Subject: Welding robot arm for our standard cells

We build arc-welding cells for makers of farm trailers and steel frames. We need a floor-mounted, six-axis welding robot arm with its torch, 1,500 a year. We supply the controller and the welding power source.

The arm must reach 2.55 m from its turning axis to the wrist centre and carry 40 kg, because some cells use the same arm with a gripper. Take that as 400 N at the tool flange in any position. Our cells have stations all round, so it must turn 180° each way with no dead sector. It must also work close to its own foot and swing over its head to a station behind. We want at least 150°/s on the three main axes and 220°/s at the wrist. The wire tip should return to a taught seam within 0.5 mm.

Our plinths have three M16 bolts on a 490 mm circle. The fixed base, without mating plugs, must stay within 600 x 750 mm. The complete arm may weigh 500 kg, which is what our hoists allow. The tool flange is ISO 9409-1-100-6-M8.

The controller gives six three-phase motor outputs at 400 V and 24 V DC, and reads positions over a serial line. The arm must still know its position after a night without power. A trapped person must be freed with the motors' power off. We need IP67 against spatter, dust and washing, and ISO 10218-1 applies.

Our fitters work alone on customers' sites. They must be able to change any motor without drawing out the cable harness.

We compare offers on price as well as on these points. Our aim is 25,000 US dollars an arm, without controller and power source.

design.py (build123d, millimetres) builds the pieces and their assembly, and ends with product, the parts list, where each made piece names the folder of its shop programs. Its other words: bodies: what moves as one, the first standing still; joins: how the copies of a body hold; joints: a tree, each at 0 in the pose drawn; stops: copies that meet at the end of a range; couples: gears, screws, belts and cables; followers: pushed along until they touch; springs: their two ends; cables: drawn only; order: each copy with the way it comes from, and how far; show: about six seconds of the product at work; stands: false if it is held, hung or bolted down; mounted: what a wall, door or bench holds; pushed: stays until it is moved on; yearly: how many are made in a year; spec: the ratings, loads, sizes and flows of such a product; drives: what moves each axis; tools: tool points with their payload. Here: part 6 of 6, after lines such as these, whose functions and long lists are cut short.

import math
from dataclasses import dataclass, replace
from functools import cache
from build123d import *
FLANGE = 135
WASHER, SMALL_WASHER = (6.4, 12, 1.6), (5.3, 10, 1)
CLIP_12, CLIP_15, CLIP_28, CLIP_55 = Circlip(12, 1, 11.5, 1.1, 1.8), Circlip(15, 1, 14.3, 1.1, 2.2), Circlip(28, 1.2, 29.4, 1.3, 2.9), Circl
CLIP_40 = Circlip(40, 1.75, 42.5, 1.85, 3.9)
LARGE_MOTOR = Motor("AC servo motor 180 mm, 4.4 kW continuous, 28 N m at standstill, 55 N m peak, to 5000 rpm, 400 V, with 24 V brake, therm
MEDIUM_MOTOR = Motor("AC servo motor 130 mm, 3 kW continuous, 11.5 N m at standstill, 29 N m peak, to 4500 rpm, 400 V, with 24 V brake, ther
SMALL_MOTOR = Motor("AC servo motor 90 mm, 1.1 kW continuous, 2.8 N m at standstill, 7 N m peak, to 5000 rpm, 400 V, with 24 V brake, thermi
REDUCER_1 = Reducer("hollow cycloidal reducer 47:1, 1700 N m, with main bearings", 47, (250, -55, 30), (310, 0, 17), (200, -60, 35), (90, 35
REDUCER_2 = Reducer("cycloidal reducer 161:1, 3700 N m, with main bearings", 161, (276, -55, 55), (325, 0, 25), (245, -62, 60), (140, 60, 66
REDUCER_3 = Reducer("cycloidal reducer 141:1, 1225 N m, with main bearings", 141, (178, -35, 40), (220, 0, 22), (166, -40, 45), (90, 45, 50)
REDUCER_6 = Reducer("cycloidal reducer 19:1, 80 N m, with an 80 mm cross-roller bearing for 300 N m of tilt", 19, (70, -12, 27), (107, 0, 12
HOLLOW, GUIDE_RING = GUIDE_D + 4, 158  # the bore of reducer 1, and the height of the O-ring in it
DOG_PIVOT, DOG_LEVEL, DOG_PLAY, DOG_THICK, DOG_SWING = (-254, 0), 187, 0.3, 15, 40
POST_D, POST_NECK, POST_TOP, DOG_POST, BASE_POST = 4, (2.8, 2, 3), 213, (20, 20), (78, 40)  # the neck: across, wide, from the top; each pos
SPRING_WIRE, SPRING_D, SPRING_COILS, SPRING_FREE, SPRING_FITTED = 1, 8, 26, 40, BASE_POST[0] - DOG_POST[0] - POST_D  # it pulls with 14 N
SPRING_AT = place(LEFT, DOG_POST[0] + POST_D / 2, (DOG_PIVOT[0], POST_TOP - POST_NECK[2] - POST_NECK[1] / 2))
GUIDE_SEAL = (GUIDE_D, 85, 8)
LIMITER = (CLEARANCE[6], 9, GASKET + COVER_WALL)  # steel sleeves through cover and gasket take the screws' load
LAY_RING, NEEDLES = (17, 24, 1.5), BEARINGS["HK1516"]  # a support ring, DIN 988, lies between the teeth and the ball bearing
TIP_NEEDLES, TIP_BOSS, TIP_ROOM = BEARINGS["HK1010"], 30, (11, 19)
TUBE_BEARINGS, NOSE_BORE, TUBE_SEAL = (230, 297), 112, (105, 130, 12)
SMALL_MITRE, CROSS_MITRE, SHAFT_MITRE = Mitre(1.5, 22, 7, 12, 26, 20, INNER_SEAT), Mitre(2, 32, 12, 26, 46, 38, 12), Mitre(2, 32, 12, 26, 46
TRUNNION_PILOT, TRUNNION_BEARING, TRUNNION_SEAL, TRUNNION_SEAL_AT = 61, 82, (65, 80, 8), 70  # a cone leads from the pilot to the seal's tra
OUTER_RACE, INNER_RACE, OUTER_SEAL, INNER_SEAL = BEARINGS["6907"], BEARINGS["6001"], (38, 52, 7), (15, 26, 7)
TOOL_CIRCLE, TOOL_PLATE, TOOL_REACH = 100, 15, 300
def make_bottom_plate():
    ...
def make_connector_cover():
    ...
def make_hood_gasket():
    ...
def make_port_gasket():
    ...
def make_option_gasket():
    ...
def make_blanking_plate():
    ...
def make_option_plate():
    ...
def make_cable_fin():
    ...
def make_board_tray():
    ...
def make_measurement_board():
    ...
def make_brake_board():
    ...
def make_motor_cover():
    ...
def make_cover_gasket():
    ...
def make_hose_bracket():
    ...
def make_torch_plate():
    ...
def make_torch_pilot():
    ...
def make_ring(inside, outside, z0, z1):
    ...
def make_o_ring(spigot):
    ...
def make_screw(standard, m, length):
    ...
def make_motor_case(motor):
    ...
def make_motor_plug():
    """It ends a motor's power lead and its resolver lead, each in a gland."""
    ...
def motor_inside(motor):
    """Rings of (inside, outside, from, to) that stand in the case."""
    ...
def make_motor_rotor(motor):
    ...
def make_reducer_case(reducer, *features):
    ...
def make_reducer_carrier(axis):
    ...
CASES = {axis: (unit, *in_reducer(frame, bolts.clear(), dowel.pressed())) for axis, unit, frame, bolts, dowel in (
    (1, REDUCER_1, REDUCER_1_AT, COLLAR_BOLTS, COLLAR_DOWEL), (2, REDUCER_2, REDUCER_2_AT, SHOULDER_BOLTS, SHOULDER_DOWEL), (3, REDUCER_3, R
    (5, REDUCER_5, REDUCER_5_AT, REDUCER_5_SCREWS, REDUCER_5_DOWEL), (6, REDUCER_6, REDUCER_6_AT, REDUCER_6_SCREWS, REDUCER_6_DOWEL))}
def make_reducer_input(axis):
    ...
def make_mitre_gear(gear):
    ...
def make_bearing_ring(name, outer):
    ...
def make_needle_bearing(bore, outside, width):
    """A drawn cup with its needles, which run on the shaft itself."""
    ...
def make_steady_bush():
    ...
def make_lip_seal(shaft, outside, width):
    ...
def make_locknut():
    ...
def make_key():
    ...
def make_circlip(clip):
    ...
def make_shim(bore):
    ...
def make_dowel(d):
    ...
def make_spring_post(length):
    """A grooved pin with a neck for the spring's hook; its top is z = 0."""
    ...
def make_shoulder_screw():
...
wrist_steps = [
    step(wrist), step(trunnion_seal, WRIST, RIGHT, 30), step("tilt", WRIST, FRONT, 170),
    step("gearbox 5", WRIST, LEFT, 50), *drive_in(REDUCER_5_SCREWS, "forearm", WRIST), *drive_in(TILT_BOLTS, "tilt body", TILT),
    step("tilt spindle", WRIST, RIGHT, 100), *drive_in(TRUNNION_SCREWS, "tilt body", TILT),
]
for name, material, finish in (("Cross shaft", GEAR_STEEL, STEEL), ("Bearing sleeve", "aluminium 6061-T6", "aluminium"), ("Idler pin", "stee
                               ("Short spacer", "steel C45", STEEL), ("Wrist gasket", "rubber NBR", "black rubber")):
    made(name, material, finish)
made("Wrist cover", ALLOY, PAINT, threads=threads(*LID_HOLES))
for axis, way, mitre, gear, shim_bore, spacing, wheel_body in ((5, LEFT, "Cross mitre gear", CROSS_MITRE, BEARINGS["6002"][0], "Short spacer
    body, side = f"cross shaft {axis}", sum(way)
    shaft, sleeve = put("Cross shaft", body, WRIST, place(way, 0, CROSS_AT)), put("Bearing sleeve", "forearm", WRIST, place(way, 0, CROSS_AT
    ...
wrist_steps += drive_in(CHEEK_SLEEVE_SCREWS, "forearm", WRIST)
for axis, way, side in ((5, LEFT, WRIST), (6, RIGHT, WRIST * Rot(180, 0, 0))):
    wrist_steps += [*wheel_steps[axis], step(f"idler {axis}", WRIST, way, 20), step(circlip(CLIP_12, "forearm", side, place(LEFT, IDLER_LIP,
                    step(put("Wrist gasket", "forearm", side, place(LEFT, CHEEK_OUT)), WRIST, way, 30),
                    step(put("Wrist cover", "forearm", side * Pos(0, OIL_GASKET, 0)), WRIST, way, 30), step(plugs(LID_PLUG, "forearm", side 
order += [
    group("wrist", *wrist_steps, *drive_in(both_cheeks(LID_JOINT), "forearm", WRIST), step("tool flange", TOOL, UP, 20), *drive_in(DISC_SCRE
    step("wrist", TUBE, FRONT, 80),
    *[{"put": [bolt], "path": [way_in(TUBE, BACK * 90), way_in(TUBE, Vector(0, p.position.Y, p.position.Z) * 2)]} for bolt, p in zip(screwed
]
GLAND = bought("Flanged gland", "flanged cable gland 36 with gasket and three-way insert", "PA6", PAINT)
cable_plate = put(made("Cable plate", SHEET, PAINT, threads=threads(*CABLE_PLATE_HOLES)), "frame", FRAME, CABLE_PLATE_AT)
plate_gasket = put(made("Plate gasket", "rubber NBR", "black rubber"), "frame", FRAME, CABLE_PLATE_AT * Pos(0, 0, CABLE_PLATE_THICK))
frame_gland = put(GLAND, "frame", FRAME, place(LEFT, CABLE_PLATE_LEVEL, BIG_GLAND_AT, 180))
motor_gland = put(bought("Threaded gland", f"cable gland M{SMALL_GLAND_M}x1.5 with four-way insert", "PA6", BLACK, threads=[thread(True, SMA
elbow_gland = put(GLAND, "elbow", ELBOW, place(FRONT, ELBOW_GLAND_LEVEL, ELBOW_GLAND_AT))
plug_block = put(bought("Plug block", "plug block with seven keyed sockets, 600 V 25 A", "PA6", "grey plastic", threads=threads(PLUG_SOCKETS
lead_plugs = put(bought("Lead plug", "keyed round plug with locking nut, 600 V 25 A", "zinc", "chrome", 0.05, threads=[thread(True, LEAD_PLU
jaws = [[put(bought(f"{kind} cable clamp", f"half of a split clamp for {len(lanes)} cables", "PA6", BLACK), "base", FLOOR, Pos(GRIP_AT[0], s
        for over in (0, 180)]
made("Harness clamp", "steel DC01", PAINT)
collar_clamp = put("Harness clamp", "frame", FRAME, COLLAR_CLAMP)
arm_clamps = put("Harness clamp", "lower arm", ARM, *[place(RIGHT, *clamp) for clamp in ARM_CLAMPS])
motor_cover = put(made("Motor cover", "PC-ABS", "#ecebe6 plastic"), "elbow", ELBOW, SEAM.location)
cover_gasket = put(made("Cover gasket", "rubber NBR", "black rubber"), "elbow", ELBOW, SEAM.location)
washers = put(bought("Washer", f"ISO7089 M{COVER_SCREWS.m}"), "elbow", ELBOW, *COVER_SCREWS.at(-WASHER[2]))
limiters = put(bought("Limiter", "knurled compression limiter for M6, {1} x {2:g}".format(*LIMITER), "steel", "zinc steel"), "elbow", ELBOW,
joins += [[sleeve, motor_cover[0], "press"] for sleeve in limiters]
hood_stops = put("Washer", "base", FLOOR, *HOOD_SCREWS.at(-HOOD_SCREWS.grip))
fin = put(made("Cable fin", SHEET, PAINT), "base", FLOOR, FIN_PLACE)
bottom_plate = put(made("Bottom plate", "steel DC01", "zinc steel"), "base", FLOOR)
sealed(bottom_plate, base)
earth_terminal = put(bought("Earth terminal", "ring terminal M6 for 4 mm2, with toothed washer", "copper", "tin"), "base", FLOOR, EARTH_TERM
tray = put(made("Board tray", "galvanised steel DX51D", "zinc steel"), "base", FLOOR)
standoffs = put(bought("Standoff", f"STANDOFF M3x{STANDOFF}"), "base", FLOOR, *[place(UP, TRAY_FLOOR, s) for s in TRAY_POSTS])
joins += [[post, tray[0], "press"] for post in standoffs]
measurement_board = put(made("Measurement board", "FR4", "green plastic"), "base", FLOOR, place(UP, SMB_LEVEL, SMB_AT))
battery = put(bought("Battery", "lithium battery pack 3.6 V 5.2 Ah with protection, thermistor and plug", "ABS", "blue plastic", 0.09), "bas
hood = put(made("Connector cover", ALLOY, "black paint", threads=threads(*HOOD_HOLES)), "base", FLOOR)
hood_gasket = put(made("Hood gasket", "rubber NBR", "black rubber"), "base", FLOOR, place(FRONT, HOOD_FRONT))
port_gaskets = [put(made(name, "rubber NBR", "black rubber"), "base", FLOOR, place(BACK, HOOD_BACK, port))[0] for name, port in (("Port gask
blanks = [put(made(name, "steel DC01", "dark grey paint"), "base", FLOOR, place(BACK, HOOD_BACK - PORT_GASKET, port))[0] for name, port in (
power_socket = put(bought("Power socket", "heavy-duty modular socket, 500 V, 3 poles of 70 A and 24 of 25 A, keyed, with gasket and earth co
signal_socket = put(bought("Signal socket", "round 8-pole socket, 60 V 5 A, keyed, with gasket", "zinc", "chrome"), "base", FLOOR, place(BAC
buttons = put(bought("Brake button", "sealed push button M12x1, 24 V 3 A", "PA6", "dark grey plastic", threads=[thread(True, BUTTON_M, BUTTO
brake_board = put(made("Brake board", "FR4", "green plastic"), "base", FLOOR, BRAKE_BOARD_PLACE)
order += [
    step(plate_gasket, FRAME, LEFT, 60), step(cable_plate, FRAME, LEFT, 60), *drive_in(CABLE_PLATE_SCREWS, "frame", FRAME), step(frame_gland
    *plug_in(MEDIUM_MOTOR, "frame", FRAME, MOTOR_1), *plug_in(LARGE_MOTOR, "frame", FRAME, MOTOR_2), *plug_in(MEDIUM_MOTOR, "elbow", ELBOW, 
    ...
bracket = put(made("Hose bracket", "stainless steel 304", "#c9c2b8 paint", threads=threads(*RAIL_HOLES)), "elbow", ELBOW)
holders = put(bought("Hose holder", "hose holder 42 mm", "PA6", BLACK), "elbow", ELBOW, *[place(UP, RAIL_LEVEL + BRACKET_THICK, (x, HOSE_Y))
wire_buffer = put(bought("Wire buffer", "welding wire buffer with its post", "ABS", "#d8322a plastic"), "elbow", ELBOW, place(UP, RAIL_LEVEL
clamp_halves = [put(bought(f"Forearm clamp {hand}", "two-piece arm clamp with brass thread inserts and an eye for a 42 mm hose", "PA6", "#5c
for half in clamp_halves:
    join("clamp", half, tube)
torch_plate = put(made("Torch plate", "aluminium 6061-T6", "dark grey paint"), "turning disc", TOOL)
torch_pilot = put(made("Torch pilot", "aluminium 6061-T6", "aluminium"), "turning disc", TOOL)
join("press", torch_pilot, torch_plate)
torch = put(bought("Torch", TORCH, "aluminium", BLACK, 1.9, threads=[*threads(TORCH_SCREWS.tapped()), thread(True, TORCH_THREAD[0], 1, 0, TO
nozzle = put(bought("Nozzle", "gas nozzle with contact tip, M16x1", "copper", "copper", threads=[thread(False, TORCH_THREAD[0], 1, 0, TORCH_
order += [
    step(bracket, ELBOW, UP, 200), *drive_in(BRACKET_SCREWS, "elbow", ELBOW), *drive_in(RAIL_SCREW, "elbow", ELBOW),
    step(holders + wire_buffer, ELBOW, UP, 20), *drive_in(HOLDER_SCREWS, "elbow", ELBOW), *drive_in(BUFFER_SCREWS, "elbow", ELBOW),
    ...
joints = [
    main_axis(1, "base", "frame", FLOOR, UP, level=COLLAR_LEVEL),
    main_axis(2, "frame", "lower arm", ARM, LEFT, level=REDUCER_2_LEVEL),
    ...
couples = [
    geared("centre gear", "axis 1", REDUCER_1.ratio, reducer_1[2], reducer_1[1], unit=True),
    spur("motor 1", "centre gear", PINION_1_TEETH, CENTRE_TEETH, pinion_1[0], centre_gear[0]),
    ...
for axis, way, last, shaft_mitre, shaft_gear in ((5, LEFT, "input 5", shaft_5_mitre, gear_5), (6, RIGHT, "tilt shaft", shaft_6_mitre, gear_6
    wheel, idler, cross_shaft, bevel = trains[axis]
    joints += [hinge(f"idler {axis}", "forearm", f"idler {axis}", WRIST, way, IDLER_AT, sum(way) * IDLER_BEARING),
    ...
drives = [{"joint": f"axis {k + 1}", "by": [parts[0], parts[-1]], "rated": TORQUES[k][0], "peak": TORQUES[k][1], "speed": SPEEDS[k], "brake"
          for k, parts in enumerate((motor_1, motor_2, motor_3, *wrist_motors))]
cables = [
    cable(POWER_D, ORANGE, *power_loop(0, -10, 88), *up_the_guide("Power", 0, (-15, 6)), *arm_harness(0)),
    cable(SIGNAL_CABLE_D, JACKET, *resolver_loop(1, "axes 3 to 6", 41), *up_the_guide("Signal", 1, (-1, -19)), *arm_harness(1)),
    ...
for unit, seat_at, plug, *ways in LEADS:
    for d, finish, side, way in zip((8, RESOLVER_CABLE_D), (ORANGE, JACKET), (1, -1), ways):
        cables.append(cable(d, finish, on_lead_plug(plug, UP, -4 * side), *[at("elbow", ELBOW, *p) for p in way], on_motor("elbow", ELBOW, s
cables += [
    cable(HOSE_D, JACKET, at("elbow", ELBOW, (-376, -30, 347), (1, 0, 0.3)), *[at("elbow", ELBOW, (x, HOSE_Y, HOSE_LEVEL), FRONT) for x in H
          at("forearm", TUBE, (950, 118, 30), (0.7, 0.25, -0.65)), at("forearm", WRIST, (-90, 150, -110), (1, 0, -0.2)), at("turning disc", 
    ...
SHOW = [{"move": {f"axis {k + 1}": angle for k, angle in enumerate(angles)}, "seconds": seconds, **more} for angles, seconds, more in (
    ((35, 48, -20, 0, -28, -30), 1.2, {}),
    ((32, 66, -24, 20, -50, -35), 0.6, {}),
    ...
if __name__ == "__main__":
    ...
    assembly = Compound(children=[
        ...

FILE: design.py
        *[p * make_motor_cover() for p in places["Motor cover"]],  # Motor cover
        *[p * make_cover_gasket() for p in places["Cover gasket"]],  # Cover gasket
        *[p * make_cable_fin() for p in places["Cable fin"]],  # Cable fin
        *[p * make_bottom_plate() for p in places["Bottom plate"]],  # Bottom plate
        *[p * make_board_tray() for p in places["Board tray"]],  # Board tray
        *[p * make_measurement_board() for p in places["Measurement board"]],  # Measurement board
        *[p * make_connector_cover() for p in places["Connector cover"]],  # Connector cover
        *[p * make_hood_gasket() for p in places["Hood gasket"]],  # Hood gasket
        *[p * make_port_gasket() for p in places["Port gasket"]],  # Port gasket
        *[p * make_blanking_plate() for p in places["Blanking plate"]],  # Blanking plate
        *[p * make_option_gasket() for p in places["Option gasket"]],  # Option gasket
        *[p * make_option_plate() for p in places["Option plate"]],  # Option plate
        *[p * make_brake_board() for p in places["Brake board"]],  # Brake board
        *[p * make_hose_bracket() for p in places["Hose bracket"]],  # Hose bracket
        *[p * make_torch_plate() for p in places["Torch plate"]],  # Torch plate
        *[p * make_torch_pilot() for p in places["Torch pilot"]],  # Torch pilot
        *[p * make_o_ring(HOLLOW) for p in places["O-ring 70"]],  # O-ring 70
        *[p * make_lip_seal(*GUIDE_SEAL) for p in places["Lip seal 70"]],  # Lip seal 70
        *[p * make_reducer_case(*CASES[1]) for p in places["Reducer 1 case"]],  # Reducer 1 case
        *[p * make_reducer_carrier(1) for p in places["Reducer 1 carrier"]],  # Reducer 1 carrier
        *[p * make_reducer_input(1) for p in places["Reducer 1 input"]],  # Reducer 1 input
        *[p * make_o_ring(REDUCER_1.case[0]) for p in places["O-ring 246"]],  # O-ring 246
        *[p * make_motor_case(MEDIUM_MOTOR) for p in places["Medium motor case"]],  # Medium motor case
        *[p * make_ring(*motor_inside(MEDIUM_MOTOR)["stator"]) for p in places["Medium motor stator"]],  # Medium motor stator
        *[p * make_ring(*motor_inside(MEDIUM_MOTOR)["brake"]) for p in places["Medium motor brake"]],  # Medium motor brake
        *[p * make_ring(*motor_inside(MEDIUM_MOTOR)["resolver"]) for p in places["Medium motor resolver"]],  # Medium motor resolver
        *[p * make_motor_rotor(MEDIUM_MOTOR) for p in places["Medium motor rotor"]],  # Medium motor rotor
        *[p * make_o_ring(MEDIUM_MOTOR.spigot) for p in places["O-ring 106"]],  # O-ring 106
        *[p * make_shoulder_screw() for p in places["Shoulder screw"]],  # Shoulder screw
        *[p * make_spring_post(DOG_POST[1]) for p in places["Dog post"]],  # Dog post
        *[p * make_spring_post(BASE_POST[1]) for p in places["Base post"]],  # Base post
        *[p * make_reducer_case(*CASES[2]) for p in places["Reducer 2 case"]],  # Reducer 2 case
        *[p * make_reducer_carrier(2) for p in places["Reducer 2 carrier"]],  # Reducer 2 carrier
        *[p * make_reducer_input(2) for p in places["Reducer 2 input"]],  # Reducer 2 input
        *[p * make_o_ring(REDUCER_2.case[0]) for p in places["O-ring 272"]],  # O-ring 272
        *[p * make_motor_case(LARGE_MOTOR) for p in places["Large motor case"]],  # Large motor case
        *[p * make_ring(*motor_inside(LARGE_MOTOR)["stator"]) for p in places["Large motor stator"]],  # Large motor stator
        *[p * make_ring(*motor_inside(LARGE_MOTOR)["brake"]) for p in places["Large motor brake"]],  # Large motor brake
        *[p * make_ring(*motor_inside(LARGE_MOTOR)["resolver"]) for p in places["Large motor resolver"]],  # Large motor resolver
        *[p * make_motor_rotor(LARGE_MOTOR) for p in places["Large motor rotor"]],  # Large motor rotor
        *[p * make_o_ring(LARGE_MOTOR.spigot) for p in places["O-ring 110"]],  # O-ring 110
        *[p * make_damper() for p in places["Damper"]],  # Damper
        *[p * make_core_cap() for p in places["Core cap"]],  # Core cap
        *[p * make_oil_plug() for p in places["Oil plug"]],  # Oil plug
        *[p * make_bearing_ring("32918", True) for p in places["Bearing 32918 outer ring"]],  # Bearing 32918 outer ring
        *[p * make_bearing_ring("32918", False) for p in places["Bearing 32918 inner ring"]],  # Bearing 32918 inner ring
        *[p * make_lip_seal(*TUBE_SEAL) for p in places["Lip seal 105"]],  # Lip seal 105
        *[p * make_locknut() for p in places["Locknut"]],  # Locknut
        *[p * make_key() for p in places["Key"]],  # Key
        *[p * make_bearing_ring("6203", True) for p in places["Bearing 6203 outer ring"]],  # Bearing 6203 outer ring
        *[p * make_bearing_ring("6203", False) for p in places["Bearing 6203 inner ring"]],  # Bearing 6203 inner ring
        *[p * make_bearing_ring("6907", True) for p in places["Bearing 6907 outer ring"]],  # Bearing 6907 outer ring
        *[p * make_bearing_ring("6907", False) for p in places["Bearing 6907 inner ring"]],  # Bearing 6907 inner ring
        *[p * make_bearing_ring("6001", True) for p in places["Bearing 6001 outer ring"]],  # Bearing 6001 outer ring
        *[p * make_bearing_ring("6001", False) for p in places["Bearing 6001 inner ring"]],  # Bearing 6001 inner ring
        *[p * make_needle_bearing(*NEEDLES) for p in places["Needle bearing"]],  # Needle bearing
        *[p * make_needle_bearing(*TIP_NEEDLES) for p in places["Pinion bearing"]],  # Pinion bearing
        *[p * make_steady_bush() for p in places["Steady bush"]],  # Steady bush
        *[p * make_ring(LAY_RING[0] + 0.1, LAY_RING[1], 0, LAY_RING[2]) for p in places["Support ring"]],  # Support ring
        *[p * make_lip_seal(*OUTER_SEAL) for p in places["Lip seal 38"]],  # Lip seal 38
        *[p * make_lip_seal(*INNER_SEAL) for p in places["Lip seal 15"]],  # Lip seal 15
        *[p * make_circlip(CLIP_12) for p in places["Circlip 12"]],  # Circlip 12
        *[p * make_circlip(CLIP_15) for p in places["Circlip 15"]],  # Circlip 15
        *[p * make_circlip(CLIP_28) for p in places["Circlip 28"]],  # Circlip 28
        *[p * make_circlip(CLIP_40) for p in places["Circlip 40"]],  # Circlip 40
        *[p * make_circlip(CLIP_55) for p in places["Circlip 55"]],  # Circlip 55
        *[p * make_shim(10) for p in places["Shim 10"]],  # Shim 10
        *[p * make_shim(12) for p in places["Shim 12"]],  # Shim 12
        *[p * make_shim(15) for p in places["Shim 15"]],  # Shim 15
        *[p * make_shim(35) for p in places["Shim 35"]],  # Shim 35
        *[p * make_mitre_gear(SHAFT_MITRE) for p in places["Shaft mitre gear"]],  # Shaft mitre gear
        *[p * make_mitre_gear(SMALL_MITRE) for p in places["Small mitre gear"]],  # Small mitre gear
        *[p * make_motor_case(SMALL_MOTOR) for p in places["Small motor case"]],  # Small motor case
        *[p * make_ring(*motor_inside(SMALL_MOTOR)["stator"]) for p in places["Small motor stator"]],  # Small motor stator
        *[p * make_ring(*motor_inside(SMALL_MOTOR)["brake"]) for p in places["Small motor brake"]],  # Small motor brake
        *[p * make_ring(*motor_inside(SMALL_MOTOR)["resolver"]) for p in places["Small motor resolver"]],  # Small motor resolver
        *[p * make_motor_rotor(SMALL_MOTOR) for p in places["Small motor rotor"]],  # Small motor rotor
        *[p * make_o_ring(SMALL_MOTOR.spigot) for p in places["O-ring 76"]],  # O-ring 76
        *[p * make_dowel(8) for p in places["Dowel"]],  # Dowel
        *[p * make_dowel(5) for p in places["Dowel 5"]],  # Dowel 5
        *[p * make_dowel(6) for p in places["Dowel 6"]],  # Dowel 6
        *[p * make_dowel(10) for p in places["Dowel 10"]],  # Dowel 10
        *[p * make_reducer_case(*CASES[3]) for p in places["Reducer 3 case"]],  # Reducer 3 case
        *[p * make_reducer_carrier(3) for p in places["Reducer 3 carrier"]],  # Reducer 3 carrier
        *[p * make_reducer_input(3) for p in places["Reducer 3 input"]],  # Reducer 3 input
        *[p * make_o_ring(REDUCER_3.case[0]) for p in places["O-ring 174"]],  # O-ring 174
        *[p * make_reducer_case(*CASES[5]) for p in places["Reducer 5 case"]],  # Reducer 5 case
        *[p * make_reducer_carrier(5) for p in places["Reducer 5 carrier"]],  # Reducer 5 carrier
        *[p * make_reducer_input(5) for p in places["Reducer 5 input"]],  # Reducer 5 input
        *[p * make_reducer_case(*CASES[6]) for p in places["Reducer 6 case"]],  # Reducer 6 case
        *[p * make_reducer_carrier(6) for p in places["Reducer 6 carrier"]],  # Reducer 6 carrier
        *[p * make_reducer_input(6) for p in places["Reducer 6 input"]],  # Reducer 6 input
        *[p * make_o_ring(REDUCER_6.case[0]) for p in places["O-ring 66"]],  # O-ring 66
        *[p * make_bearing_ring("6814", True) for p in places["Bearing 6814 outer ring"]],  # Bearing 6814 outer ring

        *[p * make_bearing_ring("6814", False) for p in places["Bearing 6814 inner ring"]],  # Bearing 6814 inner ring
        *[p * make_lip_seal(*TRUNNION_SEAL) for p in places["Lip seal 65"]],  # Lip seal 65
        *[p * make_bearing_ring("6002", True) for p in places["Bearing 6002 outer ring"]],  # Bearing 6002 outer ring
        *[p * make_bearing_ring("6002", False) for p in places["Bearing 6002 inner ring"]],  # Bearing 6002 inner ring
        *[p * make_mitre_gear(CROSS_MITRE) for p in places["Cross mitre gear"]],  # Cross mitre gear
        *[p * make_flanged_gland() for p in places["Flanged gland"]],  # Flanged gland
        *[p * make_threaded_gland() for p in places["Threaded gland"]],  # Threaded gland
        *[p * make_plug_block() for p in places["Plug block"]],  # Plug block
        *[p * make_lead_plug() for p in places["Lead plug"]],  # Lead plug
        *[p * make_motor_plug() for p in places["Motor plug"]],  # Motor plug
        *[p * make_clamp_jaw("Power") for p in places["Power cable clamp"]],  # Power cable clamp
        *[p * make_clamp_jaw("Signal") for p in places["Signal cable clamp"]],  # Signal cable clamp
        *[p * make_ring(*WASHER[:2], 0, WASHER[2]) for p in places["Washer"]],  # Washer
        *[p * make_ring(*SMALL_WASHER[:2], 0, SMALL_WASHER[2]) for p in places["Small washer"]],  # Small washer
        *[p * make_ring(*LIMITER[:2], 0, LIMITER[2]) for p in places["Limiter"]],  # Limiter
        *[p * make_earth_terminal() for p in places["Earth terminal"]],  # Earth terminal
        *[p * make_standoff() for p in places["Standoff"]],  # Standoff
        *[p * make_battery() for p in places["Battery"]],  # Battery
        *[p * make_power_socket() for p in places["Power socket"]],  # Power socket
        *[p * make_signal_socket() for p in places["Signal socket"]],  # Signal socket
        *[p * make_push_button() for p in places["Brake button"]],  # Brake button
        *[p * make_hose_holder() for p in places["Hose holder"]],  # Hose holder
        *[p * make_wire_buffer() for p in places["Wire buffer"]],  # Wire buffer
        *[p * make_clamp_half(False) for p in places["Forearm clamp right"]],  # Forearm clamp right
        *[p * make_clamp_half(True) for p in places["Forearm clamp left"]],  # Forearm clamp left
        *[p * make_torch() for p in places["Torch"]],  # Torch
        *[p * make_nozzle() for p in places["Nozzle"]],  # Nozzle
        *[p * make_screw(*SCREW_SIZES["Centre gear screw"]) for p in places["Centre gear screw"]],  # Centre gear screw
        *[p * make_screw(*SCREW_SIZES["Collar bolt"]) for p in places["Collar bolt"]],  # Collar bolt
        *[p * make_screw(*SCREW_SIZES["Carrier bolt"]) for p in places["Carrier bolt"]],  # Carrier bolt
        *[p * make_screw(*SCREW_SIZES["Motor 1 screw"]) for p in places["Motor 1 screw"]],  # Motor 1 screw
        *[p * make_screw(*SCREW_SIZES["Shoulder bolt"]) for p in places["Shoulder bolt"]],  # Shoulder bolt
        *[p * make_screw(*SCREW_SIZES["Motor 2 screw"]) for p in places["Motor 2 screw"]],  # Motor 2 screw
        *[p * make_screw(*SCREW_SIZES["Lower damper screw"]) for p in places["Lower damper screw"]],  # Lower damper screw
        *[p * make_screw(*SCREW_SIZES["Upper damper screw"]) for p in places["Upper damper screw"]],  # Upper damper screw
        *[p * make_screw(*SCREW_SIZES["Lower arm bolt"]) for p in places["Lower arm bolt"]],  # Lower arm bolt
        *[p * make_screw(*SCREW_SIZES["Wheel screw"]) for p in places["Wheel screw"]],  # Wheel screw
        *[p * make_screw(*SCREW_SIZES["Cage screw"]) for p in places["Cage screw"]],  # Cage screw
        *[p * make_screw(*SCREW_SIZES["Pinion 4 screw"]) for p in places["Pinion 4 screw"]],  # Pinion 4 screw
        *[p * make_screw(*SCREW_SIZES["Pinion 5 screw"]) for p in places["Pinion 5 screw"]],  # Pinion 5 screw
        *[p * make_screw(*SCREW_SIZES["Pinion 6 screw"]) for p in places["Pinion 6 screw"]],  # Pinion 6 screw
        *[p * make_screw(*SCREW_SIZES["Gear cover screw"]) for p in places["Gear cover screw"]],  # Gear cover screw
        *[p * make_screw(*SCREW_SIZES["Wrist motor screw"]) for p in places["Wrist motor screw"]],  # Wrist motor screw
        *[p * make_screw(*SCREW_SIZES["Elbow bolt"]) for p in places["Elbow bolt"]],  # Elbow bolt
        *[p * make_screw(*SCREW_SIZES["Motor 3 screw"]) for p in places["Motor 3 screw"]],  # Motor 3 screw
        *[p * make_screw(*SCREW_SIZES["Upper arm bolt"]) for p in places["Upper arm bolt"]],  # Upper arm bolt
        *[p * make_screw(*SCREW_SIZES["Reducer 6 screw"]) for p in places["Reducer 6 screw"]],  # Reducer 6 screw
        *[p * make_screw(*SCREW_SIZES["Reducer 5 screw"]) for p in places["Reducer 5 screw"]],  # Reducer 5 screw
        *[p * make_screw(*SCREW_SIZES["Tilt bolt"]) for p in places["Tilt bolt"]],  # Tilt bolt
        *[p * make_screw(*SCREW_SIZES["Trunnion screw"]) for p in places["Trunnion screw"]],  # Trunnion screw
        *[p * make_screw(*SCREW_SIZES["Sleeve screw"]) for p in places["Sleeve screw"]],  # Sleeve screw
        *[p * make_screw(*SCREW_SIZES["Lid screw"]) for p in places["Lid screw"]],  # Lid screw
        *[p * make_screw(*SCREW_SIZES["Disc screw"]) for p in places["Disc screw"]],  # Disc screw
        *[p * make_screw(*SCREW_SIZES["Wrist bolt"]) for p in places["Wrist bolt"]],  # Wrist bolt
        *[p * make_screw(*SCREW_SIZES["Cable plate screw"]) for p in places["Cable plate screw"]],  # Cable plate screw
        *[p * make_screw(*SCREW_SIZES["Frame gland screw"]) for p in places["Frame gland screw"]],  # Frame gland screw
        *[p * make_screw(*SCREW_SIZES["Motor plug screw"]) for p in places["Motor plug screw"]],  # Motor plug screw
        *[p * make_screw(*SCREW_SIZES["Collar clamp screw"]) for p in places["Collar clamp screw"]],  # Collar clamp screw
        *[p * make_screw(*SCREW_SIZES["Arm clamp screw"]) for p in places["Arm clamp screw"]],  # Arm clamp screw
        *[p * make_screw(*SCREW_SIZES["Elbow gland screw"]) for p in places["Elbow gland screw"]],  # Elbow gland screw
        *[p * make_screw(*SCREW_SIZES["Plug block screw"]) for p in places["Plug block screw"]],  # Plug block screw
        *[p * make_screw(*SCREW_SIZES["Cover screw"]) for p in places["Cover screw"]],  # Cover screw
        *[p * make_screw(*SCREW_SIZES["Fin screw"]) for p in places["Fin screw"]],  # Fin screw
        *[p * make_screw(*SCREW_SIZES["Cable clamp screw"]) for p in places["Cable clamp screw"]],  # Cable clamp screw
        *[p * make_screw(*SCREW_SIZES["Bottom screw"]) for p in places["Bottom screw"]],  # Bottom screw
        *[p * make_screw(*SCREW_SIZES["Earth screw"]) for p in places["Earth screw"]],  # Earth screw
        *[p * make_screw(*SCREW_SIZES["Blank screw"]) for p in places["Blank screw"]],  # Blank screw
        *[p * make_screw(*SCREW_SIZES["Power socket screw"]) for p in places["Power socket screw"]],  # Power socket screw
        *[p * make_screw(*SCREW_SIZES["Signal socket screw"]) for p in places["Signal socket screw"]],  # Signal socket screw
        *[p * make_screw(*SCREW_SIZES["Brake board screw"]) for p in places["Brake board screw"]],  # Brake board screw
        *[p * make_screw(*SCREW_SIZES["Tray screw"]) for p in places["Tray screw"]],  # Tray screw
        *[p * make_screw(*SCREW_SIZES["Board screw"]) for p in places["Board screw"]],  # Board screw
        *[p * make_screw(*SCREW_SIZES["Battery screw"]) for p in places["Battery screw"]],  # Battery screw
        *[p * make_screw(*SCREW_SIZES["Hood screw"]) for p in places["Hood screw"]],  # Hood screw
        *[p * make_screw(*SCREW_SIZES["Bracket screw"]) for p in places["Bracket screw"]],  # Bracket screw
        *[p * make_screw(*SCREW_SIZES["Rail screw"]) for p in places["Rail screw"]],  # Rail screw
        *[p * make_screw(*SCREW_SIZES["Holder screw"]) for p in places["Holder screw"]],  # Holder screw
        *[p * make_screw(*SCREW_SIZES["Buffer screw"]) for p in places["Buffer screw"]],  # Buffer screw
        *[p * make_screw(*SCREW_SIZES["Ring screw"]) for p in places["Ring screw"]],  # Ring screw
        *[p * make_screw(*SCREW_SIZES["Torch screw"]) for p in places["Torch screw"]],  # Torch screw
        *[p * make_screw(*SCREW_SIZES["Tool screw"]) for p in places["Tool screw"]],  # Tool screw
    ])

product = {
    "name": "Six-axis welding robot, 40 kg, 2.55 m",
    "yearly": 1500,
    "pieces": pieces, "bodies": bodies, "joins": joins, "joints": joints, "couples": couples, "drives": drives, "cables": cables, "order": order,
    "stops": [{"joint": "stop dog", "at": side * DOG_SWING, "between": [dog[0], pin]} for side, pin in zip((1, -1), limit_pins)],
    "followers": [{"joint": "stop dog", "between": [dog[0], stop_pin[0]], "pushed": True}],
    "springs": [{"copy": dog_spring[0], "from": ["stop dog", list(SPRING_AT.position)], "to": ["base", list((SPRING_AT * Pos(0, 0, SPRING_FITTED)).position)]}],
    "tools": [{"on": disc[0], "at": list((TOOL * Pos(0, 0, FLANGE)).position), "payload_kg": 40}],
    "show": SHOW,
    "stands": False, "mounted": base,
    "spec": {"grams": 435000 + 5000,
             "volts": 400, "ip": 67, "mates": [[disc[0], f"PCD {TOOL_CIRCLE}"]],
             "loads": [{"on": disc[0], "newtons": 400, "way": [0, 0, -1], "at": list((TOOL * Pos(0, 0, FLANGE)).position)}]},
}
